Hand-over after the visit to the consumer electronics importer

They want a mini camera drone with four propellers for beginners and families to fly indoors, with the live picture on a phone. Their present customers break propellers on furniture and worry about children's hands.

What they need:
- 100,000 a year. It is a cheap product, sold on price beside toys.
- EU class C0. They want no more than 150 g ready to fly, battery included.
- With guards on, no more than 200 mm wide, 190 mm long and 55 mm high at any camera angle, to fit their carrying case.
- Nine minutes of hover on a charge, and 3 m/s in level flight.
- It must hold its place over a living-room floor with the sticks released.
- A 720p live picture. The user aims the camera in flight, from straight down to straight up.
- A wall, a curtain or a child's hand must not reach the turning propellers from the side or from above. It should survive hitting a wall at full speed.
- The user changes the battery without tools. A battery must also charge outside the aircraft, from any 5 V USB-C lead, within two hours.
- The state of charge must be readable from the side.
- It is flown with their existing 2.4 GHz handset, which we don't supply.
- Dry rooms only, 10 to 35 °C.

Our side: we are a consumer electronics maker with a toolroom, moulding, presswork, machining, finishing, board assembly and final assembly. Outside suppliers cover motors, cells, optics, castings, cut sheet, springs, fasteners and cable sets.

---

**What nine minutes and 150 g ask for**

I specify 121 g, but my sum over the pieces stands at about 130 g, so I size the drive for 130 g. Each rotor then hovers at 32.5 g, or 0.32 N. At 3 m/s the air drawn through the rotors has to be turned: 4 × 0.036 kg/s × 3 m/s = 0.43 N against a weight of 1.28 N. That is about 19 degrees of lean and 5 % more thrust. Control and climb need more, so I want about half as much again as hover.

**Four ducts with a narrow body between them**

Open rings would keep walls away with less plastic. Ducts also stiffen the frame and carry the motor struts, so I take ducts 9 mm high with a bell mouth.

The battery sets the rotor spacing. Its case is 29.4 mm wide and the belly round it 32.3 mm. Rotors 100 mm apart with throats of 33.2 mm radius leave 33.6 mm between them, so the belly clears the airflow by 0.65 mm a side.

Larger rotors are the real alternative. At the 200 mm limit the same body leaves room for propellers of about 72 mm instead of 63 mm. Ideal hover power falls 13 %, but hover torque rises about 15 %, ducts and cages grow, and no width is left over. I keep 63 mm. The larger rotor is the fallback if a larger cell does not bring the flight time.

**Motors and propellers**

A common 8.5 × 20 mm brushed motor is longer than the 16.5 mm between the floor and the propeller's seat. A flat brushless outrunner, size 1103, fits and drives the propeller directly.

- Hover takes 2.0 mN m at 17,600 rpm; the motor is rated at 2.6 mN m.
- Full thrust, estimated at 51 g, takes 3.1 mN m at 22,000 rpm. That is below the 3.6 mN m peak but above the rating, so it is for short bursts.
- Voltage at full speed: 2.2 V back voltage + 3.4 A × 0.29 ohm = 3.19 V. The cell gives 3.7 V − 4 × 3.4 A × 0.035 ohm = 3.22 V.

The three-blade propellers are moulded in PA6, two of each hand. The tips clear the throat by at least 1.7 mm. Two M1.4 screws hold each propeller, and a short land in its bore centres it on the shaft.

**One airframe moulding, open underneath**

At 100,000 a year moulds pay. Separate ducts would need joints just where motor loads enter the body. Spine, cheeks, shoulders, ducts, struts and motor cups are therefore one ABS moulding, drawn straight up and fed at the four motor cups. This asks for walls of about 1 mm, draft of mostly 0.6 to 1 degree, and edges leaning 3 degrees where the mould's halves shut on each other. Tall screw bosses are hollow, so that the skin does not sink over them. A moulded ABS belly cover closes the frame with six screws.

Each motor sits on two plain struts and one double rail, which carries its leads.

**Keeping hands and curtains out**

A cage covers the two ducts of one side. It is symmetrical end to end, so one moulding turned half round serves the other side: one tool, two pieces. Barbs reach 0.8 mm under the duct's lip, with 0.2 mm of room so that they spring shut before the rim lands. Pegs keep the open rims from spreading. PC-ABS grows with warmth and damp much as the ABS airframe does, so the catch is kept. The bars pass about 4 mm above the blade tips.

**Aiming the camera inside a 22 mm slot**

A servo in a cheek would leave the head simple. But a cheek is only 5.6 mm thick from slot to outside, and the smallest servo I can buy measures 6.2 mm across. The servo therefore rides inside the head, and its shaft is held still by an acetal key screwed to the left cheek. The right trunnion is hollow and passes the camera and servo leads.

The barrel's length is the stack in front of the tilt axis: ring 0.3, window 0.5, lens 4.4, sensor block 4.8, gap 0.2 and servo 3.5, together 13.7 mm. Even if all of the head's 6 g sat at the lens, it would need 0.006 × 9.81 × 13.7 = 0.8 mN m. The servo gives 3 mN m continuously and 7 at stall.

**A battery that brings its own charger**

A charger in the aircraft would be bought once, but a spare battery could not charge alone. So the pack holds the cell, protection board, USB-C socket and charger. A linear charger would turn (5 − 3.7) V × 0.8 A = 1 W into heat in a closed case, so I use a switching one.

The cell is a bought 3.7 V, 1,000 mAh pouch rated 25C, or 25 A. The pack slides in from the tail, meets 30 A blades and latches. It lands on a bulkhead 0.04 mm away, while the plug's face stands 0.3 mm back, so a shove does not load the plug's face.

**Boards, air and leads**

The flight board, 24 × 68 mm, lies above the belly, with its rear half over the front of the battery, and carries gyro, barometer, radio and motor bridges. A separate video board in the belly serves the camera and the downward flow sensor, which with the barometer holds the aircraft in place. A small display board lights four bars in each flank.

Air enters behind the camera and leaves through slots under the video board and beside the bridges. Three 26 AWG leads from each motor run along the double rail, through the duct's foot to the flight board. A roof over the battery bay keeps leads out of the pack's way. Leads to the belly and the display have spare loops, so that their plugs can be reached with the cover or board lifted off.

**Building and opening it**

1. Motors go into their cups from above and are screwed from below.
2. Windows, top panel, display board, power key and flight board follow.
3. The finished head is laid into the cheeks from below and its key screwed down.
4. The belly, with roof, flow sensor and video board fitted, closes everything.
5. The pack slides in; propellers and cages go on last.

The user unclips a cage and undoes two screws to change a propeller. Six screws open the body. The pack is welded shut and replaced whole.

**Check against the brief**

- Width: met, 181 of 200 mm over the cage clips.
- Length: met, 163 mm with the camera level, 165 of 190 mm at the worst tilt.
- Height: met, 44 mm level, 46 of 55 mm at the worst tilt.
- Mass, at most 150 g: met as drawn, 121 g specified and about 130 g by the sum of pieces; to be summed again with the larger cell and the closer cage.
- Class C0: mass is under 250 g and the supply is 3.7 V; the remaining requirements are to be tested.
- Nine minutes: missed at 10 °C, to be tested in warmer rooms. 3.7 Wh / 24 W = 0.154 h, or 9.2 minutes, which empties the cell. An old or cold cell will fall short. The pack must take a larger cell, sized for nine minutes in a cold room under the closer cage that guarding needs, with charge left to land. Length and height have room for it, but above 4 × 51 g / 1.5 = 136 g the drive lacks the reserve I want, and with the cell at 3.5 V and 4 × 48 g already above 128 g, less than it weighs now; thrust, latch, charging time and balance must be worked out again.
- 3 m/s and holding place: to be tested. Thrust is an estimate, about 1.6 times hover.
- 720p picture: the camera gives it; the link is to be tested.
- Camera aim: to be tested at both ends. The head is free to turn 90 degrees each way, but that takes all of the servo's 180 degrees; if either end falls short, it needs a servo with more travel. It aims but does not stabilise.
- Guarding: met against walls, as the blades turn about 1 mm below the ducts' lip. Not shown for a palm laid flat: how far a hand bends the bars toward the blades has to be worked out. Missed for fingers, since the cage leaves 14 mm between hoop and rim, and wider gaps inside the hoop. It needs more hoops and bars, so close that a child's finger probe cannot touch a blade; what they cost in thrust and flight time has to be measured. Toward the body the rim is open, so there the hoops also need a support that keeps a pushing finger off the blades. This closer cage and the larger cell are still missing from the model below, and both hold up its release. Curtains: to be tested.
- Wall impact: to be tested. With the camera raised, its barrel can stand 2 mm ahead of the cheeks and strike first. The cheeks must reach further forward, which the length allows.
- Battery change without tools, and charging outside the aircraft: met while the latch is new; how many changes its ABS tongue bears has to be worked out. Any USB-C lead, and two hours: to be tested; 1.0 Ah / 0.8 A is 75 minutes plus the final taper.
- Charge display and 2.4 GHz: provided; pairing with the handset is to be tested. Seen level, the cage's rim hides the bars up to 24.8 mm above the floor, and the rearmost ends at about 26 mm, so the windows must sit higher.
- Rooms at 10 to 35 °C: to be tested, for flight time with the larger cell at the cold end and the bridges' heat at the warm end.
- Volume: provided for; our plastic pieces are moulded, except the die-cut lens window. Price: not costed.

Two more weaknesses remain. The slender struts may resonate within the rotors' speed range; there are no dampers, so the gyro signal must be filtered. The struts' natural frequencies must also be set against the rotors' 290 to 370 turns a second, and the struts stiffened if they coincide. Firmware gets no measure of the motor current, so it has to recognise a stall and cut the motor. On a full cell a stuck motor can draw up to 4.2 V / 0.325 ohm = 13 A and burn. Each bridge therefore needs a shunt of 0.01 ohm with a comparator that holds its current to 5 A, above the motor's peak of 4 A, and a latch that shuts the bridge off after 0.2 s at that limit. Neither needs firmware, and neither is in the model yet; the resistances above already count the shunt. A motor stuck at low throttle can stay just below the limit and still take 5² × 0.24 = 6 W of heat; only firmware stops that, which is to be tested.

design.py (build123d, millimetres) builds the pieces and their assembly, and ends with product, the parts list, where each made piece names the folder of its shop programs. Its other words: bodies: what moves as one, the first standing still; joins: how the copies of a body hold; joints: a tree, each at 0 in the pose drawn; after: joints that move first; holds_by: the pair that keeps a setting, or hand, or load; stops: copies that meet at the end of a range; followers: pushed along until they touch; cables: drawn only; order: each copy with the way it comes from, and how far; show: about six seconds of the product at work; comes_out: pulls right out; limbs: a latch, tab or flap that bends as part of its piece; yearly: how many are made in a year; spec: the ratings, loads, sizes and flows of such a product; drives: what moves each axis; tools: tool points with their payload; balances: it walks, flies, swims or balances. Part 1 of 3:

FILE: design.py
"""Fly Mini, a ducted camera quadcopter. The nose points to -y, and +x is its left side."""
import functools
import math

from build123d import *


# ------------------------------------------------------------------ sizes
WALL, RIB, DRAFT = 1.0, 1.0, 1.0
COVE, PLATE_R, ROOT_R = 0.5, 0.4, 0.3  # inside corners: between walls, at the roots of partitions, and at those of ribs and bosses
SHUT_OFF = 3.0  # lean of an opening's edges where the mould's halves shut on each other
SEAM = 14.0  # underside of the airframe, top of the belly cover

# Ducts, struts and motor cups
ROTOR_X, ROTOR_Y = 50.0, 38.0
THROAT_R, FOOT_R, LIP_R, LIP_Z, LIP_T = 33.2, 34.3, 39.3, 23.0, 1.0
# A duct's section: top, outer radius, foot of the outer edge, vault of the underside, radius at the seam
FLARE = (LIP_Z, LIP_R, LIP_Z - LIP_T, 21.6, FOOT_R)
BRIDGE = (23.9, 43.4, 18.0, 23.6, 34.6)  # where a front duct reaches its cheek
SUNK = (17.6, 37.0, 14.6, 14.5, 35.0)  # where a duct has sunk into the flank
FRONT_ROOT = [(-117, FLARE), (-146, BRIDGE), (-162, (22.4, 41.0, 15.0, 14.8, 35.0)), (-186, SUNK), (-200, SUNK), (-246, FLARE)]  # degrees round the rotor
REAR_ROOT = [(-117, FLARE), (-146, (18.8, 38.0, 14.6, 14.5, 35.0)), (-170, SUNK), (-200, SUNK), (-246, FLARE)]
WEB_R, WEB_Z, WEB_SPAN = 38.1, 18.2, (136, 4)  # closes the gap between a rear duct's lip and the tail
NICK_ANGLES, NICK_W, NICK_H, NICK_R = (-52, 53, -113), 1.8, 2.0, 33.9  # marks at the foot of each duct
CUP_D, CUP_BORE, CUP_Z, CUP_TOP, MOTOR_Z = 14.6, 12.4, 5.0, 10.0, 7.4
STRUT_ANGLES, WIRE_ANGLE = (0, -120), 120
STRUT_W, STRUT_H, STRUT_LIFT, STRUT_Z, STRUT_END = 1.8, 1.8, 1.1, 5.8, 13.2  # the plain struts lie higher than the double rail
RAIL_W, RAIL_GAP, RAIL_H = 1.0, 2.8, 2.8
TIE_R, TIE_L, TIE_T = 12.5, 3.0, 0.9  # under the motor leads
TABS, TAB_L, TAB_W = (16.5, 29.0), 2.2, 1.8  # over them, open at one side; between the two, the motor's plug passes down on edge
ARCH_R = 31.3  # from here to the duct the rails are closed on top
LEAD_D, LEAD_PITCH, LEAD_NOTCH = 0.8, 0.9, 1.8  # 26 AWG with FEP sheath

# Fuselage
SPINE = [(-90, 43.8), (-63, 44.3), (-36, 43.8), (-9, 40.9), (18, 36.7), (45, 31.7), (72, 25.4), (99, 17.6)]  # y, z of the crown
CROWN, CROWN_X, BEVEL = 1.2, 20.0, 4.0
HULL = [  # y; x and z of the spine's edge; x and z of the knee between flank and shoulder; z at the shoulder's tip
    (-45, 13.0, 42.0, 15.0, 15.5, 15.0),
    (-30, 13.0, 41.0, 15.0, 16.0, 15.0),
    (-15, 12.7, 39.4, 15.6, 23.5, 19.0),
    (0, 12.2, 37.4, 15.8, 29.0, 22.8),
    (15, 11.6, 35.1, 15.8, 24.0, 19.0),
    (30, 10.9, 32.4, 16.0, 17.5, 15.0),
    (45, 10.3, 29.6, 16.0, 16.5, 15.5),
    (60, 9.6, 26.3, 15.0, 18.0, 17.0),
    (75, 8.8, 22.6, 14.0, 17.5, 17.0),
]
SHOULDER_X = 48.0
WAIST_Y = 12.0  # half the length of the hollow between two ducts
WAIST = [(19.0, 33.8, 0), (22.0, 35.3, 1.3), (25.0, 38.8, 4.4), (28.0, 44.3, 9.4)]  # the ducts' walls run on up the shoulders: z, radius, shift outward
TAIL_Y, TAIL = 33.0, [(40.0, 16.0), (37.8, 20.5), (34.5, 25.2)]  # centre of the round tail; radius, z
CREST_R, CREST_ARC = 7.0, 36  # the tail rounds over into the spine
NOSE_X, NOSE_Y, NOSE_Z, NOSE_R = 13.6, -80.8, 45.0, 8.0
CHEEK_X, CHEEK_Y, CHEEK_Z, CHEEK_R, CHEEK_REAR = 16.6, -76.4, 37.3, 3.0, -40.0
JAW_Z, JAW_R, CHIN = 24.0, 6.0, [(-76.4, 17.2), (-66.0, 14.6), (-56.0, 12.2)]  # lower edge of the cheeks
JAW_FILL = 1.2  # a cheek's hollow stands so much further back from the chamfer, so that the wall keeps a land where the jaw curves in to the seam
NOSE_SEAM = [(-82.0, 27.5), (-75.0, 20.4), (-66.0, 17.3), (-56.0, SEAM)]
SPINE_BLEND, CHEEK_BLEND, SLOT_BLEND = 2.5, 1.5, 0.6
SLOT_W, SLOT_Y, SLOT_R = 22.0, -53.3, 4.5
INLET_W, INLET_Z, INLET_H = 9.4, 34.0, 6.7
PANEL_W, PANEL_L, PANEL_Y, PANEL_R = 20.4, 34.2, -34.6, 2.6
BADGE_W, BADGE_L, BADGE_Y, BADGE_R = 11.4, 5.6, -47.3, 1.4
PANEL_T, PANEL_GAP, GROOVE_W, GROOVE_DEPTH, ROOF_T = 1.25, 0.3, 0.6, 0.35, 1.1
PANEL_PEGS, PANEL_PEG_D, PANEL_PEG_Z = [(0, -37.0), (0, -47.0)], 1.6, 40.3
PANE = [(35.0, 27.7), (49.6, 25.7), (49.3, 20.8), (35.4, 21.3)]  # the flank window's corners, y and z
PANE_AT, PANE_LEAN, PANE_RIM, PANE_PLAY, PANE_XS = (10.1, 42.3, 24.0), 26.0, 0.9, 0.15, (7.2, 16.2)  # its back
PANE_BARS, BAR_PITCH, BAR_SLANT, BAR_GAP = 4, 3.5, 14.0, 0.6

# Cages
DOME_H, DOME_R, RIM_R, RIM_W, RIM_H, BAR_W, BAR_T = 9.7, 96.0, 39.9, 1.9, 1.8, 1.7, 2.0
HOOP_R, BAR_ANGLES, CORNER_R, BAR_BLEND = 23.0, (-121, -39, 56), 1.0, 0.5
KNOT_IN, KNOT_OUT, KNOT_W, KNOT_R = -1.4, 4.8, 4.2, 2.4  # the two bends of the bars, from the rotor's axis
TIE_BAR_W = 2.6
CLIP_ANGLES, CLIP_SPAN, BARB_SPAN = (-108, -5), 16, 9
CLIP_PLAY, CLIP_T, CLIP_DROP, BARB = 0.05, 1.2, 2.6, 0.8
BARB_ROOM = 0.2  # between a barb and the lip's underside, so that the clip springs shut before the rim lands
PEG_D, PEG_XS, PEG_L = 1.3, (3.0, 8.5), 2.6
END_PEG_R, END_PEG_L, PEG_TIP = 37.0, 3.0, 0.7  # a peg under each end bar keeps the open rim from spreading

# Propellers: 2.5 inch, three blades
HUB_D, HUB_Z, HUB_H, BLADES = 10.0, 16.5, 5.5, 3
HUB_MOUTH, HUB_LAND, HUB_LEAD_IN, HUB_PRESS = 1.7, 1.5, 0.2, 0.02  # the bore is relieved up to a land that centres the hub on the shaft's end; the screws draw it on
POCKET_RS, POCKET_SPAN, POCKET_H = (1.8, 3.9), 80, 4.2  # core the hub out from below
BLADE = [  # radius; y and z of the leading edge; y and z of the trailing edge; thickness
    (3.2, 2.8, 4.4, -2.7, 1.0, 1.1),
    (7.0, 4.0, 4.7, -4.0, 0.7, 1.0),
    (12.0, 5.2, 4.9, -5.8, 0.8, 0.9),
    (17.0, 5.6, 5.0, -6.4, 1.2, 0.85),
    (22.0, 5.4, 5.0, -6.0, 2.0, 0.8),
    (27.0, 4.6, 5.0, -5.0, 2.9, 0.8),
    (30.0, 3.6, 4.9, -4.3, 3.3, 0.75),
    (31.2, 1.8, 4.6, -4.0, 3.5, 0.7),
]
PROP_PITCH, PROP_SCREW_D, PROP_SCREW_L, PROP_HEAD_D, PROP_HEAD_H, PROP_SEAT = 5.6, 1.4, 5.0, 2.2, 0.9, 3.6  # two M1.4 screws
ROTORS = {  # side, end, hand (1 turns anticlockwise from above), angle as it stands
    "front left": (1, -1, 1, 28), "front right": (-1, -1, -1, 28), "rear right": (-1, 1, 1, 143), "rear left": (1, 1, -1, 32)}

# Motors: 1103 outrunners with nine teeth and twelve magnets; heights from the base's underside
BELL_D, BELL_Z, BELL_WALL, BELL_TOP = 13.6, 2.9, 0.4, 1.4
BASE_D, BASE_H, BASE_CHAMFER, TUBE_D, TUBE_H, SHAFT_D = 12.0, 2.0, 0.2, 5.0, 7.0, 1.5
MOUNT_PCD, MOUNT_D, MOUNT_L = 6.6, 1.6, 3.0  # three M1.6 screws
STATOR_D, STATOR_Z, STATOR_H, TEETH, TOOTH_W, YOKE_D, POLES, MAGNET_T = 11.0, 3.5, 3.0, 9, 1.0, 6.0, 12, 0.7
COIL_W, COIL_R, COIL_OVER = 2.0, 4.7, 0.8
RACE_D, RACE_H, RACE_ZS = 4.0, 2.0, (0.8, 5.0)  # ball races 681X

# Camera head; its own origin lies on the tilt axis
TILT_Y, TILT_Z, TILT_RANGE = -66.5, 29.7, 90
HEAD_W, HEAD_R, HEAD_BACK, HEAD_CORNER, HEAD_BLEND, HEAD_WALL = 20.6, 9.8, 10.8, 7.0, 1.6, 1.2
BARREL_D, BARREL_L, BARREL_BLEND, HOOD_T, HOOD_SPAN = 16.4, 13.7, 0.6, 0.7, 80
GLASS_D, GLASS_T, RING_W, RING_T = 14.0, 0.5, 0.7, 0.3
LENS_D, LENS_L, SENSOR_W, SENSOR_L = 7.0, 4.4, 8.5, 4.8  # M7 lens
SENSOR_PLAY, SENSOR_GRIP, LEAD_IN = 0.04, 3.0, 0.4  # two plates hold the sensor's block level
TRUNNION_D, TRUNNION_BORE, TRUNNION_X, COLLAR_D, COLLAR_X, SEAT_D = 6.0, 4.0, 12.3, 8.0, 10.8, 6.2
HEAD_SCREWS, SPIGOT = [(5.2, 6.2), (-5.2, -6.2)], 0.6  # x, z
SERVO_X, SERVO_Y, SERVO_W = (-5.2, 8.7), (-3.5, 9.3), 6.2
SERVO_SEAT_XS, SERVO_SEAT_L = (-3.0, 6.5), 4.0  # two ribs on its pocket's floor set its shaft on the tilt axis; the glue lies between them
SPLINE_D, SPLINE_FLATS, SPLINE_END = 2.2, 1.7, 12.6
HORN_D, HORN_X, HORN_T, SLEEVE_D, SLEEVE_X = 6.6, 12.5, 2.6, 3.8, 9.4  # the tilt key
HORN_SCREW, FORK_W, FORK_X = (12.4, -51.5), 4.6, 10.6  # the fork at the end of its arm

# Power key
KEY_W, KEY_L, KEY_Y, KEY_R, KEY_PLAY = 7.6, 8.6, -26.0, 1.2, 0.2
KEY_Z, KEY_TRAVEL, KEY_FLOAT, STEM_D = 39.6, 0.25, 0.3, 2.2  # the float keeps the switch from being held down
SWITCH_SIZE, PLUNGER_D, PLUNGER_H = (4.2, 2.8, 1.4), 1.8, 0.5

# Thread-forming screws 1.7 x 5 and their bosses
SCREW_D, SCREW_L, SCREW_HEAD_D, SCREW_HEAD_H = 1.7, 5.0, 3.2, 1.4
BOSS_D, PILOT_D, PILOT_L, CLEAR_D, WELL_D = 3.6, 1.35, 4.9, 1.9, 3.6
BELLY_SEAT = 12.4
NOSE_SCREW, SHOULDER_SCREW, TAIL_SCREW = (7.3, -50.2), (23.0, 0.0), (18.6, 61.0)
TOP_CORE_D, NOSE_CORE_Z = 1.9, 21.0  # the four tall bosses are cored from above, under the top panel

# Belly cover
BELLY = [(-20, 0.85), (-38, 2.2), (-49, 4.8), (-55.5, 9.3), (-59, 20.0)]  # y, z of the underside
BELLY_X, BELLY_R, BELLY_END, BELLY_WALL = 16.15, 2.65, 69.5, 1.15
BULKHEAD_T, FLOOR_WINDOW = 1.3, (20.0, 52.0)
WING_X, WING_R, FIN_X = 48.0, 34.5, 24.0  # plates under the shoulders and the tail
FOOT_D, FEET = 4.0, [(9.5, -16.0), (9.5, 60.0)]
VENT_W, VENT_L, VENT_PITCH, VENTS, VENT_Y = 1.2, 7.0, 3.0, 5, -36.0
WING_VENTS, WING_VENT_Y = [(20.0, 10.0), (22.6, 9.0), (25.2, 7.0), (27.8, 5.0)], 4.4  # x and length of the slots beside the motors' bridges
FLOW_Y, FLOW_Z, FLOW_W, FLOW_T, FLOW_LENS_D = -25.0, 5.0, 10.0, 0.8, 4.6
FLOW_KEY, FLOW_PLAY = 2.0, 0.08  # its board has one corner cut off, and fits its pocket one way only
ROOF_X, ROOF_END, ROOF_WALL, ROOF_R = 16.0, 67.0, 1.1, 35.3  # the roof of the battery's bay, and its radius round the rear rotors
ROOF_EAR, ROOF_PEG, ROOF_WINDOW = (18.6, 12.0), (16.8, 6.0), (16.0, 56.0)
RAMP_L, RAMP_H, LID_CHAMFER = 2.4, 0.7, 0.4  # lead-in of the roof's rear edge and the pack's front edge

# Boards: width, length, thickness, then y of the middle and z of the underside
FLIGHT, FLIGHT_Y, FLIGHT_Z = (24.0, 68.0, 0.8), -6.0, 23.2
FLIGHT_HOLES = [(8.6, -21.0), (-8.6, -21.0), (8.0, 30.5), (-8.0, 30.5)]
VIDEO, VIDEO_Y, VIDEO_Z = (25.0, 28.0, 0.8), -32.8, 10.0
VIDEO_HOLES = [(10.0, -11.2), (-10.0, 11.5)]
DISPLAY, DISPLAY_Y, DISPLAY_Z = (24.0, 18.0, 0.8), 43.0, 18.4
DISPLAY_HOLES = [(4.5, 6.0), (-4.5, 6.0)]
CHARGE, CHARGE_Y, CHARGE_Z = (25.0, 15.0, 0.8), 73.2, 4.8
PROTECTION, PROTECTION_Y, PROTECTION_RIB_X = (25.0, 10.0, 0.8), 60.0, 7.0
CHARGE_HOLES, CHARGE_NOSE = [(8.0, -2.5), (-8.0, -2.5)], (6.0, 11.0)
BOARD_R, BOARD_HOLE = 1.5, 2.0
BARO_AT, BARO_SIZE, FOAM_SIZE, FOAM_R = (6.0, -29.0), (2.5, 2.0, 0.95), (4.0, 4.0, 2.0), 0.6
# Sockets and wire holes, each from the middle of its board
MOTOR_SOCKET_X, MOTOR_SOCKET_YS, MOTOR_PITCH, MOTOR_SOCKET_H, MOTOR_REACH = 8.3, (-3.0, 15.0), 1.5, 2.0, 3.3  # Pico-Lock
SERVO_SOCKET, LINK_SOCKET, LAMP_SOCKET, POWER_HOLES, AERIAL_HOLE = (-3.6, -30.8), (4.0, -30.8), (0.0, 30.8), (0.0, -9.8), (10.2, 26.8)  # on the flight board
CAMERA_SOCKET, VIDEO_SOCKET, FLOW_SOCKET, RADIO_AT, RADIO_PLUG = (-5.0, -10.9), (3.5, -10.9), (0.0, -9.0), (2.3, 2.3), (6.0, 7.0)  # on the video board
DISPLAY_SOCKET, LAMP_X = (0.0, -4.8), 10.2  # on the display board
CELL_HOLES, PACK_HOLES, FEED_HOLES, PROBE_HOLES = (-10.0, 0.0), (10.0, 0.0), (5.0, 3.7), (1.7, 2.6)  # on the protection board
CHARGER_HOLES = (-8.5, -6.2)  # on the charge board
SOCKET_H, SOCKET_REACH, RADIO_H = 2.9, 2.6, 3.0  # JST SH, and the Wi-Fi module
SIGNAL_D, AERIAL_D, BEND = 1.0, 0.6, 3.3  # leads bend at so many diameters
NOSE_LOOP, LAMP_LOOP, FLOW_LOOP = (10.6, -46.5, 37.0), (6.8, 45.0), (-11.0, -34.0)  # spare length, so that plugs are reached with the belly or a board lifted off

# Battery pack
PACK_X, PACK_FRONT, PACK_KNEE, PACK_END, PACK_TIP = 14.7, -6.0, 70.0, 82.0, 7.0
PACK_Z, PACK_H, PACK_R = 2.05, 10.7, 1.5
CELL_SIZE, CELL_X, CELL_Y = (25.0, 50.0, 9.0), -0.75, 28.2  # pouch cell 902550
PROBE_SIZE, PROBE_Z, PROBE_D = (6.0, 0.5, 3.8), 8.0, 0.6  # film thermistor on the cell's end, and its lead
USB_W, USB_H = 9.3, 3.5  # USB-C
LATCH_W, LATCH_T, LATCH_ROOT, LATCH_END, LATCH_GAP = 10.0, 2.0, 55.5, 79.0, 1.0
LATCH_Y, LATCH_H, LATCH_RAMP, LATCH_PIP, LATCH_TURN = 71.45, 1.2, 3.6, 0.9, 4.8
PAD_L, PAD_H = 4.6, 2.2  # the thumb's pad at the tongue's end
BEAM_X, BEAM_T, BEAM_H, STRINGER_X = 11.2, 1.8, 2.2, 6.8  # ribs under the lid that stiffen the tongue's root
CHARGER_AT, CHARGER_VENTS, CHARGER_VENT_L = (0.0, -3.6), 4, 6.0  # the charger on its board, and the slots under it
PLUG_W, PLUG_H, PLUG_GAP, PLUG_PLAY, RISER_L, SOCKET_L = 9.0, 5.0, 0.3, 0.25, 4.0, 7.5
EAR_Y, EAR_X, EAR_L, EAR_PLAY, EAR_T = -9.0, 6.0, 1.5, 0.15, 1.2  # the plug's ears, which lie in slots of the belly; what a screw clamps
CONTACT_PITCH, CONTACT_SIZE, CONTACT_TIP, FUNNEL = 4.8, (0.8, 5.5, 2.8), 0.25, 0.6  # 2.8 x 0.8 blades, and the socket's lead-in
POWER_D, POWER_ZS = 1.6, (10.4, 8.7)  # the pack's leads of 18 AWG with FEP sheath
LID_Z = PACK_Z + PACK_H
PLUG_Z, PLUG_FACE, BULKHEAD_Y = LID_Z - PLUG_H, PACK_FRONT - PLUG_GAP, PACK_FRONT - 0.05
FORK_Z = TILT_Z + HORN_D / 2

UP = (Align.CENTER, Align.CENTER, Align.MIN)


# ------------------------------------------------------------------ helpers
def slope(degrees):
    return math.tan(math.radians(degrees))


def polar(r, degrees, z=0.0):
    return Vector(r * math.cos(math.radians(degrees)), r * math.sin(math.radians(degrees)), z)


END_PEG = tuple(polar(END_PEG_R, BAR_ANGLES[0]))[:2]


def across(y):
    """The plane across the fuselage at y, with x and z as the product has them; it faces the nose."""
    return Plane.XZ.offset(-y)


def radial(degrees):
    """The upright plane through a rotor's axis: radius and z."""
    return Plane(origin=(0, 0, 0), x_dir=polar(1, degrees), z_dir=polar(1, degrees - 90))


def pair(*points):
    return [(side * x, y) for x, y in points for side in (1, -1)]


def shifted(points, y):
    return [(px, py + y) for px, py in points]


def both_sides(shape):
    return [shape, shape.mirror(Plane.YZ)]


def four_ducts(shape):
    """What is drawn round the front left rotor's axis, at all four rotors."""
    front = shape.translate((ROTOR_X, -ROTOR_Y, 0))
    return both_sides(front) + both_sides(front.mirror(Plane.XZ))


def posts(points, d, z0, z1, taper=0.0):
    """Round posts or holes from z0 to z1; with a taper they narrow toward z1."""
    r0, r1 = d / 2, d / 2 - abs(z1 - z0) * slope(taper)
    planes = [Plane((x, y, z0), z_dir=(0, 0, z1 - z0)) for x, y in points]
    return [Solid.make_cone(r0, r1, abs(z1 - z0), p) if taper else Solid.make_cylinder(r0, abs(z1 - z0), p) for p in planes]


def rib(x0, x1, y0, y1, z0, z1, taper=0.0):
    """A block from z0 to z1; with a taper, or one for x and one for y, it narrows toward z1."""
    with BuildPart() as block:
        with BuildSketch(Plane.XY.offset(z0)):
            with Locations(((x0 + x1) / 2, (y0 + y1) / 2)):
                Rectangle(abs(x1 - x0), abs(y1 - y0))
        if taper:
            less_x, less_y = (2 * abs(z1 - z0) * slope(angle) for angle in (taper if isinstance(taper, tuple) else (taper, taper)))
            with BuildSketch(Plane.XY.offset(z1)):
                with Locations(((x0 + x1) / 2, (y0 + y1) / 2)):
                    Rectangle(abs(x1 - x0) - less_x, abs(y1 - y0) - less_y)
            loft(ruled=True)
        else:
            extrude(amount=z1 - z0)
    return block.part.solid()


def wedge(corners, half_width):
    """A profile of y and z, drawn out to both sides."""
    with BuildPart() as prism:
        with BuildSketch(Plane.YZ):
            with BuildLine():
                Polyline(*corners, close=True)
            make_face()
        extrude(amount=half_width, both=True)
    return prism.part


def sector(r0, r1, middle, span):
    """A piece of a ring."""
    a, b = middle - span / 2, middle + span / 2
    with BuildSketch() as piece:
        with BuildLine():
            ThreePointArc(polar(r1, a), polar(r1, middle), polar(r1, b))
            Line(polar(r1, b), polar(r0, b))
            ThreePointArc(polar(r0, b), polar(r0, middle), polar(r0, a))
            Line(polar(r0, a), polar(r1, a))
        make_face()
    return piece.sketch


def turned(points, middle=None, span=360):
    """A profile of radius and z, revolved all round or over a span about a middle angle."""
    with BuildPart() as body:
        with BuildSketch(radial(0 if middle is None else middle - span / 2)):
            with BuildLine():
                Polyline(*points, close=True)
            make_face()
        revolve(axis=Axis.Z, revolution_arc=span)
    return body.part.solid()


def strut_z(r):
    """Underside of the double rail, which climbs from the motor cup to the duct."""
    return STRUT_Z + (STRUT_END - STRUT_Z) * (r - CUP_D / 2) / (THROAT_R - CUP_D / 2)


# ------------------------------------------------------------------ the fuselage's body
@functools.cache
def under_roof(drop=0.0):
    """All that lies under the crowned spine."""
    with BuildPart() as body:
        for y, z in SPINE:
            with BuildSketch(across(y)):
                with BuildLine():
                    eave = z - drop - CROWN
                    ThreePointArc((-CROWN_X, eave), (0, z - drop), (CROWN_X, eave))
                    Polyline((CROWN_X, eave), (ROTOR_X, eave), (ROTOR_X, 0), (-ROTOR_X, 0), (-ROTOR_X, eave), (-CROWN_X, eave))
                make_face()
        loft()
    return body.part


def hull_section(row, inset):
    y, edge_x, edge_z, knee_x, knee_z, tip_z = row
    edge = Vector(edge_x - 1.05 * inset, edge_z - 0.45 * inset)
    knee = Vector(knee_x - 1.1 * inset, knee_z - 1.2 * inset)
    tip = Vector(SHOULDER_X - 7 * inset, tip_z - 0.9 * inset)
    top, foot = edge + Vector(-BEVEL, BEVEL), Vector(tip.X + 0.2, SEAM - 3 - inset)
    with BuildSketch() as section:
        with BuildLine():
            Line(top, edge)
            Bezier(edge, edge + (knee - edge) * 0.7, knee, knee + (tip - knee) * 0.12, tip)
            Line(tip, foot)
            mirror(about=Plane.YZ)
            Line(top, (-top.X, top.Y))
            Line(foot, (-foot.X, foot.Y))
        make_face()
    return across(y) * section.sketch


@functools.cache
def duct_bore(inset):
    """The room that a duct takes out of the fuselage, round the front left rotor."""
    foot = (SEAM - 6, WAIST[0][1] - 0.25, 0)
    with BuildPart() as bore:
        for rows in ((foot, WAIST[0]), WAIST):
            for z, r, shift in rows:
                with BuildSketch(Plane.XY.offset(z - 0.8 * inset)):
                    with Locations((shift, 0)):
                        Circle(r + 1.05 * inset)
            loft()
    return bore.part


def behind_tail(inset):
    """All that lies behind the sloping tail."""
    with BuildPart() as room:
        with BuildSketch(radial(30)):
            with BuildLine():
                points = [(r - 1.1 * inset, z - 0.3 * inset) for r, z in TAIL]
                foot = (points[0][0] + 0.3, SEAM - 6)
                Line(foot, points[0])
                back = ThreePointArc(*points)
                crest = JernArc(back @ 1, back % 1, CREST_R - inset, CREST_ARC)
                top = crest @ 1 + Vector(-5, 5)
                Polyline(crest @ 1, top, (2 * TAIL_Y, top.Y), (2 * TAIL_Y, foot[1]), foot)
            make_face()
        revolve(axis=Axis.Z, revolution_arc=120)
    return room.part.translate((0, TAIL_Y, 0))


def cheek_section(x, front, top, rear, corner, lift, inset):
    """A side view of the nose; its plane leans in by the draft."""
    (y0, z0), (y1, z1), (y2, z2) = CHIN
    low, back = lift - 6 * inset, rear - inset
    brow, jaw = (front + 0.7 + inset, top - inset), (front + inset, JAW_Z + low)
    with BuildSketch() as section:
        with BuildLine():
            Polyline((back, z2 + low), (back - 0.5, CHEEK_Z - 1 - inset), (back - 0.5 - 0.8 * (top - CHEEK_Z + 1), top - inset), brow, jaw,
                     (y0 + front - NOSE_Y + inset, z0 + low), (y1, z1 + low), (y2, z2 + low), close=True)
        make_face()
        fillet(section.vertices().sort_by_distance(brow)[0], corner - inset)
        fillet(section.vertices().sort_by_distance(jaw)[0], JAW_R)
    lean = math.copysign(slope(0.6 * DRAFT), x)
    return Plane(origin=(x - math.copysign(inset, x) + SEAM * lean, 0, 0), x_dir=(0, 1, 0), z_dir=(1, 0, lean)) * section.sketch


@functools.cache
def camera_slot(inset=0.0):
    with BuildPart() as slot:
        with BuildSketch(Plane.XY.offset(CUP_Z - 2)):
            with Locations((0, SLOT_Y - 0.3 + inset)):
                RectangleRounded(SLOT_W - 0.5 + 2 * inset, 50, SLOT_R + inset, align=(Align.CENTER, Align.MAX))
        extrude(amount=NOSE_Z, taper=-0.6 * DRAFT)
    return slot.part


@functools.cache
def nose(inset=0.0):
    """Two cheeks, chamfered along the top and the front, with the camera's slot between them."""
    brow_x = NOSE_X + ROOT_R * inset / WALL  # inside, a cheek's hollow ends wide enough for its blend
    rows = [(CHEEK_X, CHEEK_Y + JAW_FILL * inset / WALL, CHEEK_Z, CHEEK_REAR, CHEEK_R, 0.8), (brow_x, NOSE_Y, NOSE_Z, CHEEK_REAR + 5, NOSE_R, 0)]
    upper = lambda edges: [e for e in edges if e.center().Z > JAW_Z - 3]
    with BuildPart() as block:
        loft([cheek_section(-x, *rest, inset) for x, *rest in rows] + [cheek_section(x, *rest, inset) for x, *rest in rows[::-1]], ruled=True)
        add(under_roof(inset * ROOF_T / WALL), mode=Mode.INTERSECT)
        if not inset:
            fillet(upper(e for f in block.faces() if abs(f.center().X) > CHEEK_X - 0.6 for e in f.edges()), CHEEK_BLEND)
            fillet(upper(e for e in block.edges() if abs(abs(e.center().X) - NOSE_X) < 0.5 and e.center().Y < SLOT_Y), CHEEK_BLEND)
        add(camera_slot(inset), mode=Mode.SUBTRACT)
        rim = [e for e in block.edges(Select.NEW) if e.center().Z > CHEEK_Z or e.center().Y < CHIN[0][0] - 3 + inset / 2]
        fillet(upper(rim), ROOT_R if inset else SLOT_BLEND)
    return block.part


@functools.cache
def hull(inset=0.0):
    """Spine, flanks, shoulders and tail."""
    with BuildPart() as body:
        loft([hull_section(row, inset) for row in HULL])
        add(under_roof(inset * ROOF_T / WALL), mode=Mode.INTERSECT)
        spine = body.faces().filter_by(lambda f: abs(f.center().X) < 1).sort_by(Axis.Z)
        fillet(max(spine[-3:], key=lambda f: f.area).edges().sort_by(SortBy.LENGTH)[-2:], SPINE_BLEND - inset)
        for outside, radius in ((four_ducts(duct_bore(inset)), COVE), (behind_tail(inset), ROOT_R)):
            add(outside, mode=Mode.SUBTRACT)
            if inset == WALL:  # inside, the rear ducts' walls and the tail blend into the flanks
                fillet([e for e in body.edges(Select.NEW) if e.center().Z > SEAM and e.center().Y > WAIST_Y], radius)
        if not inset:
            split(bisect_by=across(CHEEK_REAR - 2), keep=Keep.BOTTOM)
    return body.part


@functools.cache
def under_seam(lift=0.0):
    """All that lies under the seam, which climbs at the nose."""
    far = 120
    with BuildPart() as room:
        with BuildSketch(Plane.YZ):
            with BuildLine():
                Polyline(*[(y, z + lift) for y, z in [(-far, NOSE_SEAM[0][1]), *NOSE_SEAM, (-far, SEAM)]], close=True)
            make_face()
        extrude(amount=CHEEK_X + 0.6, both=True)
        add(rib(-far, far, -far, far, -far, SEAM + lift))
    return room.part


# ------------------------------------------------------------------ ducts
def duct_section(row, degrees):
    top, outer, edge_z, vault, foot = row
    crest, edge, heel = (outer - 1.2, top), (outer + 0.05, edge_z), (outer - 1, edge_z)
    with BuildSketch() as section:
        with BuildLine():
            Bezier((THROAT_R, SEAM), (THROAT_R + 0.1, SEAM + 0.7 * (top - SEAM)), (THROAT_R + 0.6, top), crest)
            Bezier(crest, (outer - 0.2, top), (outer, top - 0.2 * (top - edge_z)), edge)
            Line(edge, heel)
            Bezier(heel, (0.3 * heel[0] + 0.7 * foot, vault), (foot + 0.3, SEAM + 0.7 * (vault - SEAM)), (foot, SEAM))
            Line((foot, SEAM), (THROAT_R, SEAM))
        make_face()
    return radial(degrees) * section.sketch


def root_row(root, degrees):
    """The section at that angle, eased from one row of root to the next."""
    for (a, first), (b, second) in zip(root, root[1:]):
        if degrees >= b - 1e-6:
            part = (1 - math.cos(math.pi * (degrees - a) / (b - a))) / 2
            return [u + (v - u) * part for u, v in zip(first, second)]


def ducts(section=duct_section):
    """Four bell-mouthed rings, which sink into the fuselage and meet each other at the waist."""
    rings, steps = [], 26
    for root in (FRONT_ROOT, REAR_ROOT):
        first, last = root[0][0], root[-1][0]
        angles = [first + (last - first) * k / steps for k in range(steps + 1)]
        with BuildPart() as ring:
            revolve(section(FLARE, first), Axis.Z, 360 + last - first)
            loft([section(root_row(root, a), a) for a in angles])
            split(bisect_by=across(ROTOR_Y))
        front = ring.part.translate((ROTOR_X, -ROTOR_Y, 0))
        rings += both_sides(front if root is FRONT_ROOT else front.mirror(Plane.XZ))
    return rings


def rail(y, width, r0, r1, z0, z1, lean=0.0):
    """A bar along x that climbs with the double rail, z0 to z1 over its underside."""
    with BuildPart() as bar:
        for r in (r0, r1):
            with BuildSketch(Plane.YZ.offset(r)):
                with Locations((y, strut_z(r) + z0)):
                    Trapezoid(width, z1 - z0, 90 - lean, align=(Align.CENTER, Align.MIN))
        loft(ruled=True)
    return bar.part


def motor_cup():
    """A motor's cup, on two struts and the double rail that carries its leads."""
    r0, r1 = CUP_BORE / 2 - 0.3, THROAT_R + 0.6
    with BuildPart() as seat:
        add(posts([(0, 0)], CUP_BORE, MOTOR_Z, CUP_TOP + 1, -DRAFT))
        fillet(seat.edges().sort_by(Axis.Z)[0], PLATE_R)
    with BuildPart() as hollow:  # hides the screws' heads
        add(posts([(0, 0)], CUP_BORE - 0.8, MOTOR_Z - WALL, CUP_Z - 1, -DRAFT))
        fillet(hollow.edges().sort_by(Axis.Z)[-1], COVE)
    with BuildPart() as cup:
        add(turned([(0, CUP_Z), (CUP_D / 2 - 0.4, CUP_Z), (CUP_D / 2, STRUT_Z), (CUP_D / 2 - 0.1, CUP_TOP), (0, CUP_TOP)]))
        add([rail(0, STRUT_W, r0 + 0.9, r1, STRUT_LIFT, STRUT_LIFT + STRUT_H, 5 * DRAFT).rotate(Axis.Z, angle) for angle in STRUT_ANGLES])
        bars = [rail(side * (RAIL_GAP + RAIL_W) / 2, RAIL_W, r0, r1, 0, RAIL_H) for side in (1, -1)]
        bars += [rail(0, RAIL_GAP + RAIL_W, TIE_R - TIE_L / 2, TIE_R + TIE_L / 2, 0, TIE_T), rail(0, RAIL_GAP + RAIL_W, ARCH_R, r1, RAIL_H - TIE_T, RAIL_H)]
        bars += [rail(side * (RAIL_GAP - TAB_W + RAIL_W / 2) / 2, TAB_W + RAIL_W / 2, r - TAB_L / 2, r + TAB_L / 2, RAIL_H - TIE_T, RAIL_H) for r, side in zip(TABS, (1, -1))]
        add([bar.rotate(Axis.Z, WIRE_ANGLE) for bar in bars])
        add([seat.part, hollow.part], mode=Mode.SUBTRACT)
        add(rib(r0 - 1, CUP_D / 2 + 1, -RAIL_GAP / 2, RAIL_GAP / 2, MOTOR_Z, CUP_TOP + 1).rotate(Axis.Z, WIRE_ANGLE), mode=Mode.SUBTRACT)
        with BuildSketch(Plane.XY.offset(CUP_Z)):
            with PolarLocations(MOUNT_PCD / 2, 3, start_angle=WIRE_ANGLE + 60):
                Circle(MOUNT_D / 2 + 0.1)
        extrude(amount=CUP_TOP - CUP_Z, mode=Mode.SUBTRACT)
    return cup.part


def lead_notch():
    """The motor leads' way through the foot of the duct."""
    return rib(THROAT_R - 0.1, THROAT_R + 3.5, -RAIL_GAP / 2, RAIL_GAP / 2, SEAM - 1, SEAM + LEAD_NOTCH).rotate(Axis.Z, WIRE_ANGLE)


# ------------------------------------------------------------------ airframe
def pane_prism(grow=0.0):
    """The left flank window's outline, through the flank."""
    with BuildPart() as prism:
        with BuildSketch(Plane.YZ.offset(PANE_XS[0])):
            with BuildLine():
                Polyline(*PANE, close=True)
            make_face()
            if grow:
                offset(amount=grow, kind=Kind.INTERSECTION)
        extrude(amount=PANE_XS[1] - PANE_XS[0], dir=(1, 0, 0))
    return prism.part


def trunnion_slot():
    """The way by which a trunnion comes up into its seat in the left cheek."""
    r, face = SEAT_D / 2, SLOT_W / 2 - 0.05
    side = polar(r, SHUT_OFF)
    foot = side.X + (TILT_Z + side.Y - SEAM) * slope(SHUT_OFF)
    with BuildPart() as slot:
        with BuildSketch(Plane.YZ.offset(face - 2 * WALL)):
            with BuildLine():
                arc = ThreePointArc((TILT_Y - side.X, TILT_Z + side.Y), (TILT_Y, TILT_Z + r), (TILT_Y + side.X, TILT_Z + side.Y))
                Polyline(arc @ 1, (TILT_Y + foot, SEAM), (TILT_Y - foot, SEAM), arc @ 0)
            make_face()
        extrude(amount=3 * WALL + 0.3, dir=(1, 0, 0))
        split(bisect_by=Plane((face, TILT_Y, TILT_Z + r), z_dir=(1, 0, -slope(SHUT_OFF))))
    return slot.part


def inlet():
    """The notch in the slot's back wall, which lets cooling air in."""
    return rib(-INLET_W / 2, INLET_W / 2, SLOT_Y - 0.1, SLOT_Y + 1.2, INLET_Z, SEAM - 1, -SHUT_OFF)


def panel_prism(grow):
    """The top panel's outline, through the spine."""
    with BuildPart() as prism:
        with BuildSketch(Plane.XY.offset(CHEEK_Z)):
            with Locations((0, PANEL_Y)):
                RectangleRounded(PANEL_W + 2 * grow, PANEL_L + 2 * grow, PANEL_R + grow)
        extrude(amount=NOSE_Z + 1 - CHEEK_Z)
    return prism.part


def key_hole():
    with BuildPart() as hole:
        with BuildSketch(Plane.XY.offset(KEY_Z - 1)):
            with Locations((0, KEY_Y)):
                RectangleRounded(KEY_W + 2 * KEY_PLAY, KEY_L + 2 * KEY_PLAY, KEY_R + KEY_PLAY)
        extrude(amount=NOSE_Z + 2 - KEY_Z)
    return hole.part


def top_cores(grow=0.0):
    """The hollows of the nose's bosses and the flight board's front ones, from the top panel's recess down to a floor over the pilot."""
    floors = [(pair(NOSE_SCREW), NOSE_CORE_Z), (shifted(FLIGHT_HOLES[:2], FLIGHT_Y), FLIGHT_Z + FLIGHT[2] + PILOT_L + WALL)]
    return [core for points, z in floors for core in posts(points, TOP_CORE_D + 2 * grow, z - grow, NOSE_Z + 2, -0.5 * DRAFT)]


def make_airframe():
    """Spine, cheeks, shoulders, ducts, struts and motor cups in one moulding, open underneath."""
    top = NOSE_Z + 2
    flight, board_top, (nose_x, nose_y) = shifted(FLIGHT_HOLES, FLIGHT_Y), FLIGHT_Z + FLIGHT[2], NOSE_SCREW
    # Bosses that are hollow right up to the skin, so that it does not sink over them, and those with a blind pilot
    tubes = [(pair(SHOULDER_SCREW), SEAM), (flight[2:], board_top), (shifted(DISPLAY_HOLES, DISPLAY_Y), DISPLAY_Z + DISPLAY[2]), ([HORN_SCREW], FORK_Z)]
    blind = [(pair(NOSE_SCREW, TAIL_SCREW), SEAM, BELLY_SEAT + SCREW_L + 0.6), (flight[:2], board_top, board_top + PILOT_L)]
    hollow = lambda at, z: posts([at], PILOT_D, z - 1, z + PILOT_L)[0] + posts([at], PILOT_D, z + PILOT_L, top + 1, 0.7 * DRAFT)
    with BuildPart() as waist:  # hollows the web between two ducts
        add(both_sides(rib(SHOULDER_X - WAIST_Y, SHOULDER_X - WALL, -WAIST_Y, WAIST_Y, SEAM - 1, LIP_Z - 1.6 * WALL, DRAFT)))
        add(four_ducts(duct_bore(WALL)), mode=Mode.SUBTRACT)
        fillet([e for e in waist.edges() if abs(e.center().X) > SHOULDER_X - 2 * WALL and e.center().Z > SEAM], ROOT_R)
    with BuildPart() as key_frame:
        with BuildSketch(Plane.XY.offset(KEY_Z)):
            with Locations((0, KEY_Y)):
                RectangleRounded(KEY_W + 2 * (KEY_PLAY + WALL), KEY_L + 2 * (KEY_PLAY + WALL), KEY_R + KEY_PLAY + WALL)
        extrude(amount=top - KEY_Z, taper=-DRAFT)
    bosses = [posts(points, BOSS_D - 0.3, z, top, -0.5 * DRAFT) for points, z in tubes] + [posts(points, BOSS_D - 0.1, z, top, -0.6 * DRAFT) for points, z, _ in blind]
    with BuildPart() as room:
        add([hull(WALL), nose(WALL), waist.part])
        hollows = room.part & Part([hollow(at, z) for points, z in tubes for at in points])
        add(both_sides(rib(nose_x - 1.2, nose_x + 1.2, SLOT_Y - 1, nose_y, SEAM, top, -0.6 * DRAFT)), mode=Mode.SUBTRACT)  # joins the boss to the slot's wall
        add(panel_prism(WALL) - under_roof(PANEL_T + WALL), mode=Mode.SUBTRACT)
        for inside in (key_frame.part, *bosses):
            add(inside, mode=Mode.SUBTRACT)
            fillet([e for e in room.edges(Select.NEW) if e.center().Z > SEAM + 1], ROOT_R)
        add(hollows)
    with BuildPart() as recess:
        add(panel_prism(PANEL_GAP / 2))
        add(under_roof(PANEL_T), mode=Mode.SUBTRACT)
        fillet(recess.edges(Select.NEW), ROOT_R)
    cuts = [recess.part, key_hole(), inlet(), *both_sides(pane_prism()), *both_sides(trunnion_slot()), *four_ducts(lead_notch())]
    cuts += posts(PANEL_PEGS, PANEL_PEG_D + 0.1, KEY_Z, top)
    cuts += [pilot for points, z, end in blind for pilot in posts(points, PILOT_D, z - 1, end)] + top_cores()
    cuts += posts(pair(*[(ROTOR_X + x, 0) for x in PEG_XS]), PEG_D + 0.1, LIP_Z - 3, LIP_Z + 1)
    cuts += four_ducts(posts([END_PEG], PEG_D + 0.1, LIP_Z - END_PEG_L - 0.5, LIP_Z + 1)[0])
    cuts += [nick for a in NICK_ANGLES for nick in four_ducts(rib(NICK_R, NICK_R + 1.5, -NICK_W / 2, NICK_W / 2, SEAM - 1, SEAM + NICK_H).rotate(Axis.Z, a))]
    web = turned([(FOOT_R - 0.3, SEAM - 1), (WEB_R, SEAM - 1), (WEB_R - 0.1, WEB_Z), (FOOT_R - 0.3, WEB_Z)], *WEB_SPAN)
    with BuildPart() as airframe:
        add([hull(), nose(), *ducts(), *both_sides(web.translate((ROTOR_X, ROTOR_Y, 0)))])
        add([under_seam(), room.part], mode=Mode.SUBTRACT)
        add(cuts, mode=Mode.SUBTRACT)
        add(four_ducts(motor_cup()))
    return airframe.part


def make_top_panel():
    """Lies flush in the spine, round the power key."""
    with BuildPart() as groove:
        with BuildSketch(Plane.XY.offset(CHEEK_Z)):
            with Locations((0, BADGE_Y)):
                RectangleRounded(BADGE_W, BADGE_L, BADGE_R)
                RectangleRounded(BADGE_W - 2 * GROOVE_W, BADGE_L - 2 * GROOVE_W, BADGE_R - GROOVE_W, mode=Mode.SUBTRACT)
        extrude(amount=NOSE_Z + 1 - CHEEK_Z)
        add(under_roof(GROOVE_DEPTH), mode=Mode.SUBTRACT)
    with BuildPart() as pegs:
        add(posts(PANEL_PEGS, PANEL_PEG_D, NOSE_Z, PANEL_PEG_Z, DRAFT))
        add(under_roof(PANEL_T / 2), mode=Mode.INTERSECT)
    with BuildPart() as panel:
        add(panel_prism(-PANEL_GAP / 2))
        add(under_roof(), mode=Mode.INTERSECT)
        add([under_roof(PANEL_T), groove.part, key_hole()], mode=Mode.SUBTRACT)
        add(pegs.part)
    return panel.part


def pane_back():
    """The plane of the left window's back, facing out."""
    return Plane(origin=PANE_AT, x_dir=(0, 1, 0), z_dir=(1, 0.07, slope(PANE_LEAN)))


def make_left_window():
    """Four slanted bars, flush with the flank, on a rim that lies against its inside."""
    y, z = PANE_AT[1:]
    with BuildPart() as rim:
        add(pane_prism(PANE_RIM))
        add(hull(WALL), mode=Mode.INTERSECT)
    with BuildPart() as gaps:
        with BuildSketch(Plane.YZ.offset(PANE_XS[0] + 1)):
            with Locations((y, z)), GridLocations(BAR_PITCH, 0, PANE_BARS - 1, 1):
                Rectangle(BAR_GAP, 10, rotation=BAR_SLANT)
        extrude(amount=8)
        add(hull(WALL / 2), mode=Mode.SUBTRACT)
    with BuildPart() as pane:
        add(pane_prism(-PANE_PLAY))
        add(hull(), mode=Mode.INTERSECT)
        add(gaps.part, mode=Mode.SUBTRACT)
        add(rim.part)
        split(bisect_by=pane_back())
    return pane.part


def make_right_window():
    with BuildPart() as pane:
        mirror(make_left_window(), Plane.YZ)
    return pane.part


def make_power_key():
    """A cap with a flange under the spine, and a stem that stands on the switch."""
    foot, flange = FLIGHT_Z + FLIGHT[2] + SWITCH_SIZE[2] + PLUNGER_H, KEY_Z - KEY_FLOAT
    with BuildPart() as key:
        with BuildSketch(Plane.XY.offset(flange)):
            with Locations((0, KEY_Y)):
                RectangleRounded(KEY_W, KEY_L, KEY_R)
        extrude(amount=NOSE_Z - flange, taper=DRAFT)
        add(under_roof(-0.15), mode=Mode.INTERSECT)
        fillet(key.faces().sort_by(Axis.Z)[-1].edges(), 0.3)
        with BuildSketch(Plane.XY.offset(flange)):
            with Locations((0, KEY_Y)):
                RectangleRounded(KEY_W + 2 * WALL, KEY_L + 2 * WALL, KEY_R + WALL)
        extrude(amount=-WALL)
        with BuildSketch(Plane.XY.offset(flange - WALL)):
            with Locations((0, KEY_Y)):
                RectangleRounded(KEY_W - 2.2 * WALL, KEY_L - 2.2 * WALL, KEY_R / 2)
        extrude(amount=2.8 + KEY_FLOAT, taper=DRAFT, mode=Mode.SUBTRACT)
        add(posts([(0, KEY_Y)], STEM_D, foot, KEY_Z + 2.2, -DRAFT))
    return key.part


# ------------------------------------------------------------------ belly cover
@functools.cache
def tub(inset=0.0):
    """The belly's body, flat under the battery and rising to the chin; with an inset, the room inside."""
    keel = [(y + inset * f, z + inset * g) for (y, z), (f, g) in zip(BELLY, ((0, 1), (0.15, 1), (0.4, 0.95), (0.8, 0.65), (1, 0)))]
    top, end, side = keel[-1][1], BELLY_END + 2 * inset, BELLY_X - inset
    with BuildPart() as body:
        with BuildSketch(Plane.YZ):
            with BuildLine():
                Spline(*keel, tangents=[(-1, 0), (-0.15, 1)])
                Polyline(keel[-1], (end, top), (end, keel[0][1]), keel[0])
            make_face()
        extrude(amount=side + 1, both=True)
        with BuildSketch(Plane.XZ):
            Polygon((SEAM * slope(DRAFT) - side, 0), (side - SEAM * slope(DRAFT), 0), (side + SEAM * slope(DRAFT), 2 * SEAM), (-side - SEAM * slope(DRAFT), 2 * SEAM), align=None)
        extrude(amount=100, both=True, mode=Mode.INTERSECT)
        fillet([e for e in body.edges() if abs(e.center().X) > side - 1 and e.center().Z < top / 2], BELLY_R - inset)
        add(camera_slot(inset).mirror(Plane.XY.offset(SEAM)) if inset else camera_slot(), mode=Mode.SUBTRACT)
    return body.part


def bay_mouth():
    """The belly's leaning rear end; the plane faces the nose."""
    return Plane((0, BELLY_END - 0.1, SEAM), z_dir=(0, -1, slope(SHUT_OFF)))


def wing_plan():
    """The plates that close the shoulders and the tail's two flares from below."""
    with BuildSketch() as plan:
        with Locations((0, TAIL_Y)):
            Circle(TAIL[0][0])
        with Locations((0, TAIL_SCREW[1] - 10)):
            Rectangle(2 * FIN_X, BELLY_END - TAIL_SCREW[1] + 10, align=(Align.CENTER, Align.MIN), mode=Mode.INTERSECT)
        Rectangle(2 * WING_X, 54)
        with GridLocations(2 * ROTOR_X, 2 * ROTOR_Y, 2, 2):
            Circle(WING_R, mode=Mode.SUBTRACT)
    return plan.sketch


def flow_plan(grow=0.0):
    """The flow module's board, with its cut corner."""
    half, key = FLOW_W / 2 + grow, FLOW_KEY + 0.6 * grow
    with BuildSketch() as plan:
        Polygon((-half, -half), (half, -half), (half, half - key), (half - key, half), (-half, half), align=None)
    return plan.sketch

def make_belly_cover():
    """Closes the airframe, forms the battery's bay with the bulkhead that the pack lands on, and carries the video board and the flow sensor."""
    floor, video, nest = BELLY[0][1], shifted(VIDEO_HOLES, VIDEO_Y), PLUG_W / 2 + PLUG_PLAY
    fence = lambda foot: rib(-INLET_W / 2, INLET_W / 2, SLOT_Y, SLOT_Y + BELLY_WALL, INLET_Z - INLET_H, foot, (-SHUT_OFF, -0.6 * DRAFT))  # closes the air inlet's notch from below
    with BuildPart() as pocket:
        rim = Pos(0, FLOW_Y, FLOW_Z + FLOW_T)
        extrude(rim * flow_plan(FLOW_PLAY + BELLY_WALL), amount=FLOW_Z, dir=(0, 0, -1), taper=-0.6 * DRAFT)
        extrude(rim * flow_plan(FLOW_PLAY), amount=FLOW_Z, dir=(0, 0, -1), taper=0.6 * DRAFT, mode=Mode.SUBTRACT)
        chamfer(pocket.faces().sort_by(Axis.Z)[-1].inner_wires()[0].edges(), LEAD_IN)
    spread = SEAM * slope(0.6 * DRAFT)
    bulkhead = rib(-BELLY_X, BELLY_X, BULKHEAD_Y - BULKHEAD_T - spread, BULKHEAD_Y + spread, 0, 2 * SEAM, 0.6 * DRAFT)
    gussets = both_sides(rib(nest + 0.2, nest + 0.2 + BULKHEAD_T, EAR_Y - 4, BULKHEAD_Y - RIB / 2, LID_Z, 0, -0.6 * DRAFT))
    bosses = posts(video, BOSS_D, VIDEO_Z, 0, -DRAFT) + posts([(-x, y) for x, y in video], BOSS_D - 1.4, VIDEO_Z, 0, -DRAFT)  # and rests for the board's other corners
    bosses += posts([(0, FLOW_Y)], FLOW_LENS_D + 0.4 + 2 * BELLY_WALL, FLOW_Z, 0, -DRAFT)
    wells = both_sides(posts([(-NOSE_SCREW[0], NOSE_SCREW[1])], WELL_D + 2.5 * BELLY_WALL, SEAM, 0, -DRAFT)[0])
    with BuildPart() as room:
        add(tub(BELLY_WALL))
        for inside, radius in ((bulkhead, COVE), (gussets, ROOT_R), (bosses, ROOT_R), (wells, ROOT_R)):
            add(inside, mode=Mode.SUBTRACT)
            fillet([e for e in room.edges(Select.NEW) if e.center().Z < SEAM], radius)
        add(pocket.part, mode=Mode.SUBTRACT)
        fillet(max(Wire.combine(room.edges(Select.NEW)), key=lambda root: root.length).edges(), ROOT_R)
        add(fence(0), mode=Mode.SUBTRACT)
        # The plug stands in the bulkhead's notch, with its ears in the slots of the two gussets.
        add(rib(-nest, nest, BULKHEAD_Y - 2 * RIB, BULKHEAD_Y + RIB, PLUG_Z - PLUG_PLAY, SEAM + 1, -0.6 * DRAFT))
        add(rib(-EAR_X - 1, EAR_X + 1, EAR_Y - EAR_L / 2 - EAR_PLAY, EAR_Y + EAR_L / 2 + EAR_PLAY, PLUG_Z - PLUG_PLAY, SEAM, -0.6 * DRAFT))
    with BuildPart() as tongue:  # the lower half of a trunnion's seat
        half = SEAT_D / 2 - 0.1
        add(rib(SLOT_W / 2 + 0.2, SLOT_W / 2 + 0.2 + RIB, TILT_Y - half, TILT_Y + half, TILT_Z - 2.2, NOSE_SEAM[2][1] - 1.2, (-0.6 * DRAFT, -SHUT_OFF)))
        with Locations(Plane.YZ.offset(SLOT_W / 2) * Pos(TILT_Y, TILT_Z)):
            Cylinder(SEAT_D / 2, 4, mode=Mode.SUBTRACT)
    with BuildPart() as cover:
        add([tub(), nose()])
        add(under_seam(), mode=Mode.INTERSECT)
        extrude(Pos(0, 0, SEAM) * wing_plan(), amount=BELLY_WALL, dir=(0, 0, -1))
        split(bisect_by=bay_mouth())
        fillet(cover.edges().filter_by(Axis.Y).filter_by_position(Axis.Z, SEAM - BELLY_WALL - 0.01, SEAM - BELLY_WALL + 0.01).filter_by(lambda e: abs(e.center().X) < BELLY_X), COVE)
        add(posts(pair(*FEET), FOOT_D, floor + 0.5, 0, 15) + posts(pair(SHOULDER_SCREW, TAIL_SCREW), BOSS_D + 0.8, SEAM - 0.5, BELLY_SEAT, 5))
        add(room.part, mode=Mode.SUBTRACT)
        add(both_sides(tongue.part))
        add(fence(SEAM - 0.5))
        add(posts(pair(SHOULDER_SCREW), BOSS_D + 2 * RIB, SEAM, SEAM + 1))  # pilots round the shoulders' bosses
        add(posts(pair(ROOF_PEG), PEG_D, SEAM, SEAM + ROOF_WALL + 0.4, 3 * DRAFT))
        cuts = posts(pair(SHOULDER_SCREW), BOSS_D, SEAM, SEAM + 2) + posts(pair(NOSE_SCREW, SHOULDER_SCREW, TAIL_SCREW), CLEAR_D, BELLY_SEAT - 1, SEAM + 1)
        cuts += posts(pair(NOSE_SCREW), WELL_D - 0.1, BELLY_SEAT, 0, -DRAFT) + posts([(0, FLOW_Y)], FLOW_LENS_D + 0.2, FLOW_Z + 1, 0, -2 * DRAFT)
        cuts += posts(video, PILOT_D, VIDEO_Z + 1, VIDEO_Z - PILOT_L)
        add(cuts, mode=Mode.SUBTRACT)
        with BuildSketch():  # the cooling air leaves here
            with Locations((0, VENT_Y)), GridLocations(VENT_PITCH, 0, VENTS, 1):
                SlotOverall(VENT_L, VENT_W, rotation=90)
            with Locations((0, CELL_Y)):  # the pack's own floor closes the belly under the cell, and cools it
                RectangleRounded(*FLOOR_WINDOW, 4)
        extrude(amount=FLOW_Z + 1, mode=Mode.SUBTRACT)
        with BuildSketch(Plane.XY.offset(SEAM)):  # and here, after it has passed the bridges: the rotors' wash on both sides draws it out
            for x, length in WING_VENTS:
                with GridLocations(2 * x, 2 * WING_VENT_Y + length, 2, 2):
                    SlotOverall(length, VENT_W, rotation=90)
        extrude(amount=-BELLY_WALL, mode=Mode.SUBTRACT)
    return cover.part


def make_bay_roof():
    """Welded onto the belly cover: guides the pack from the mouth to the bulkhead, and keeps the leads out of its way.."""
    front, (ear_x, ear_y) = BULKHEAD_Y - BULKHEAD_T, ROOF_EAR
    ramp = lambda z: [(ROOF_END - RAMP_L, z), (ROOF_END, z + RAMP_H), (ROOF_END, z)]
    with BuildPart() as roof:
        with BuildSketch(Plane.XY.offset(SEAM)):
            with Locations((0, front)):
                RectangleRounded(2 * ROOF_X, ROOF_END - front, 1, align=(Align.CENTER, Align.MIN))
                RectangleRounded(2 * ear_x, ear_y - front, 1, align=(Align.CENTER, Align.MIN))
            with Locations((0, PLUG_FACE)):  # the plug's blades pass here as the belly closes
                RectangleRounded(PLUG_W + 2 * PLUG_PLAY, 2 * CONTACT_SIZE[1] + 1, 1, mode=Mode.SUBTRACT)
            with Locations((0, (ROOF_END + front) / 2 + 1)):  # no lead hangs over the middle
                RectangleRounded(*ROOF_WINDOW, 3, mode=Mode.SUBTRACT)
            with Locations(*pair((ROTOR_X, ROTOR_Y))):
                Circle(ROOF_R, mode=Mode.SUBTRACT)
            with Locations(*pair(ROOF_PEG)):
                Circle(PEG_D / 2 + 0.05, mode=Mode.SUBTRACT)
        extrude(amount=ROOF_WALL)
        add(wedge(ramp(SEAM), ear_x), mode=Mode.SUBTRACT)
        add(wedge(ramp(SEAM + ROOF_WALL), ROOF_X - 1))
    return roof.part


# ------------------------------------------------------------------ cages and propellers
def under_dome(drop=0.0):
    """All that lies under a cage's dome, round a rotor's axis."""
    height = lambda r: DOME_H - drop - DOME_R + math.sqrt(DOME_R**2 - r**2)
    far = RIM_R + 6
    with BuildPart() as body:
        with BuildSketch(radial(160)):
            with BuildLine():
                ThreePointArc((0, height(0)), (far / 2, height(far / 2)), (far, height(far)))
                Polyline((far, height(far)), (far, -10), (0, -10), (0, height(0)))
            make_face()
        revolve(axis=Axis.Z)
    return body.part


def bent_bar(start, bend, end, radius):
    with BuildSketch() as bar:
        with BuildLine():
            FilletPolyline(start, bend, end, radius=radius)
            offset(amount=BAR_W / 2, side=Side.BOTH)
        make_face()
    return bar.sketch


def make_cage():
    """Two domes of bars, each on a C-shaped rim that clips over a duct's lip. One moulding serves both sides."""
    inner, start = RIM_R - RIM_W, BAR_ANGLES[0] - 1.3
    bend_in, bend_out = Vector(KNOT_IN, 0), Vector(KNOT_OUT, 0)
    ends = [polar(RIM_R - 1.3, angle) for angle in BAR_ANGLES]
    runs = [bent_bar((KNOT_IN, ROTOR_Y + 2), bend_in, ends[0], 2 * KNOT_R), bent_bar(ends[1], bend_out, ends[2], KNOT_R / 2)]
    with BuildSketch() as plan:
        Circle(HOOP_R + BAR_W / 2)
        Circle(HOOP_R - BAR_W / 2, mode=Mode.SUBTRACT)
        add(runs)
        with Locations((KNOT_IN - 0.6, 0)):
            Rectangle(KNOT_OUT - KNOT_IN + 1.9, KNOT_W, align=(Align.MIN, Align.CENTER))
        fillet([v for v in plan.vertices() if abs(abs(v.Y) - KNOT_W / 2) < 1e-3 and KNOT_IN - 0.5 < v.X < KNOT_OUT + 1.2], KNOT_R)
        fillet([v for v in plan.vertices() if abs(math.hypot(v.X, v.Y) - HOOP_R) < BAR_W and abs(v.Y) > 1], CORNER_R)
    with BuildPart() as bars:
        extrude(plan.sketch, amount=DOME_H + 1, dir=(0, 0, 1))
        add(under_dome(), mode=Mode.INTERSECT)
        add(under_dome(BAR_T), mode=Mode.SUBTRACT)
        fillet(max(bars.faces().filter_by(GeomType.SPHERE), key=lambda f: f.center().Z).edges(), BAR_BLEND)
    with BuildPart() as rim:
        extrude(sector(inner, RIM_R, (start + 90) / 2, 90 - start), amount=RIM_H, dir=(0, 0, 1))
        fillet(rim.edges().group_by(Axis.Z)[-1].filter_by(GeomType.CIRCLE), BAR_BLEND)
    catch, r0 = -LIP_T - BARB_ROOM, LIP_R + CLIP_PLAY
    with BuildPart() as half:
        add([bars.part, rim.part])
        add([turned([(r0, -CLIP_DROP), (r0 + CLIP_T - 0.1, -CLIP_DROP), (r0 + CLIP_T, 0), (r0 + CLIP_T - 0.3, RIM_H - 0.4), (r0 - 0.6, RIM_H - 0.2), (r0 - 0.6, 0), (r0, 0)], a, CLIP_SPAN) for a in CLIP_ANGLES])
        add([turned([(inner - 1, -1), (r0, -1), (r0, RIM_H + 1), (inner - 1, RIM_H + 1)], a, BARB_SPAN) for a in CLIP_ANGLES], mode=Mode.SUBTRACT)  # windows over the barbs, for the mould's blades
        add([turned([(LIP_R - BARB, catch), (r0 + 0.3, catch), (r0 + 0.3, -CLIP_DROP), (r0, -CLIP_DROP), (LIP_R - BARB, catch - 0.4)], a, BARB_SPAN) for a in CLIP_ANGLES])
        add(posts([END_PEG], PEG_D, 0.6, PEG_TIP - END_PEG_L) + posts([END_PEG], PEG_D, PEG_TIP - END_PEG_L, -END_PEG_L, 25))
        split(bisect_by=across(ROTOR_Y))
    with BuildPart() as cage:
        add(half.part.translate((0, -ROTOR_Y, 0)))
        mirror(about=Plane.XZ)
        add(rib(KNOT_IN - 0.4, PEG_XS[-1] + 4.5, -TIE_BAR_W / 2, TIE_BAR_W / 2, 0, RIM_H + 0.1, 5 * DRAFT))
        add(posts([(x, 0) for x in PEG_XS], PEG_D, 0, -PEG_L, DRAFT))
    return cage.part


def blade_section(row, hand):
    r, lead_y, lead_z, trail_y, trail_z, t = row
    lead, trail = Vector(hand * lead_y, lead_z), Vector(hand * trail_y, trail_z)
    up, along = Vector(0, t), trail - lead
    with BuildSketch() as section:
        with BuildLine():
            Bezier(lead, lead + up * 0.9, lead + along * 0.4 + up * 1.6, trail + up * 0.7)
            Line(trail + up * 0.7, trail)
            Bezier(trail, lead + along * 0.4 + up * 0.3, lead - up * 0.4, lead)
        make_face()
    return Plane.YZ.offset(r) * section.sketch
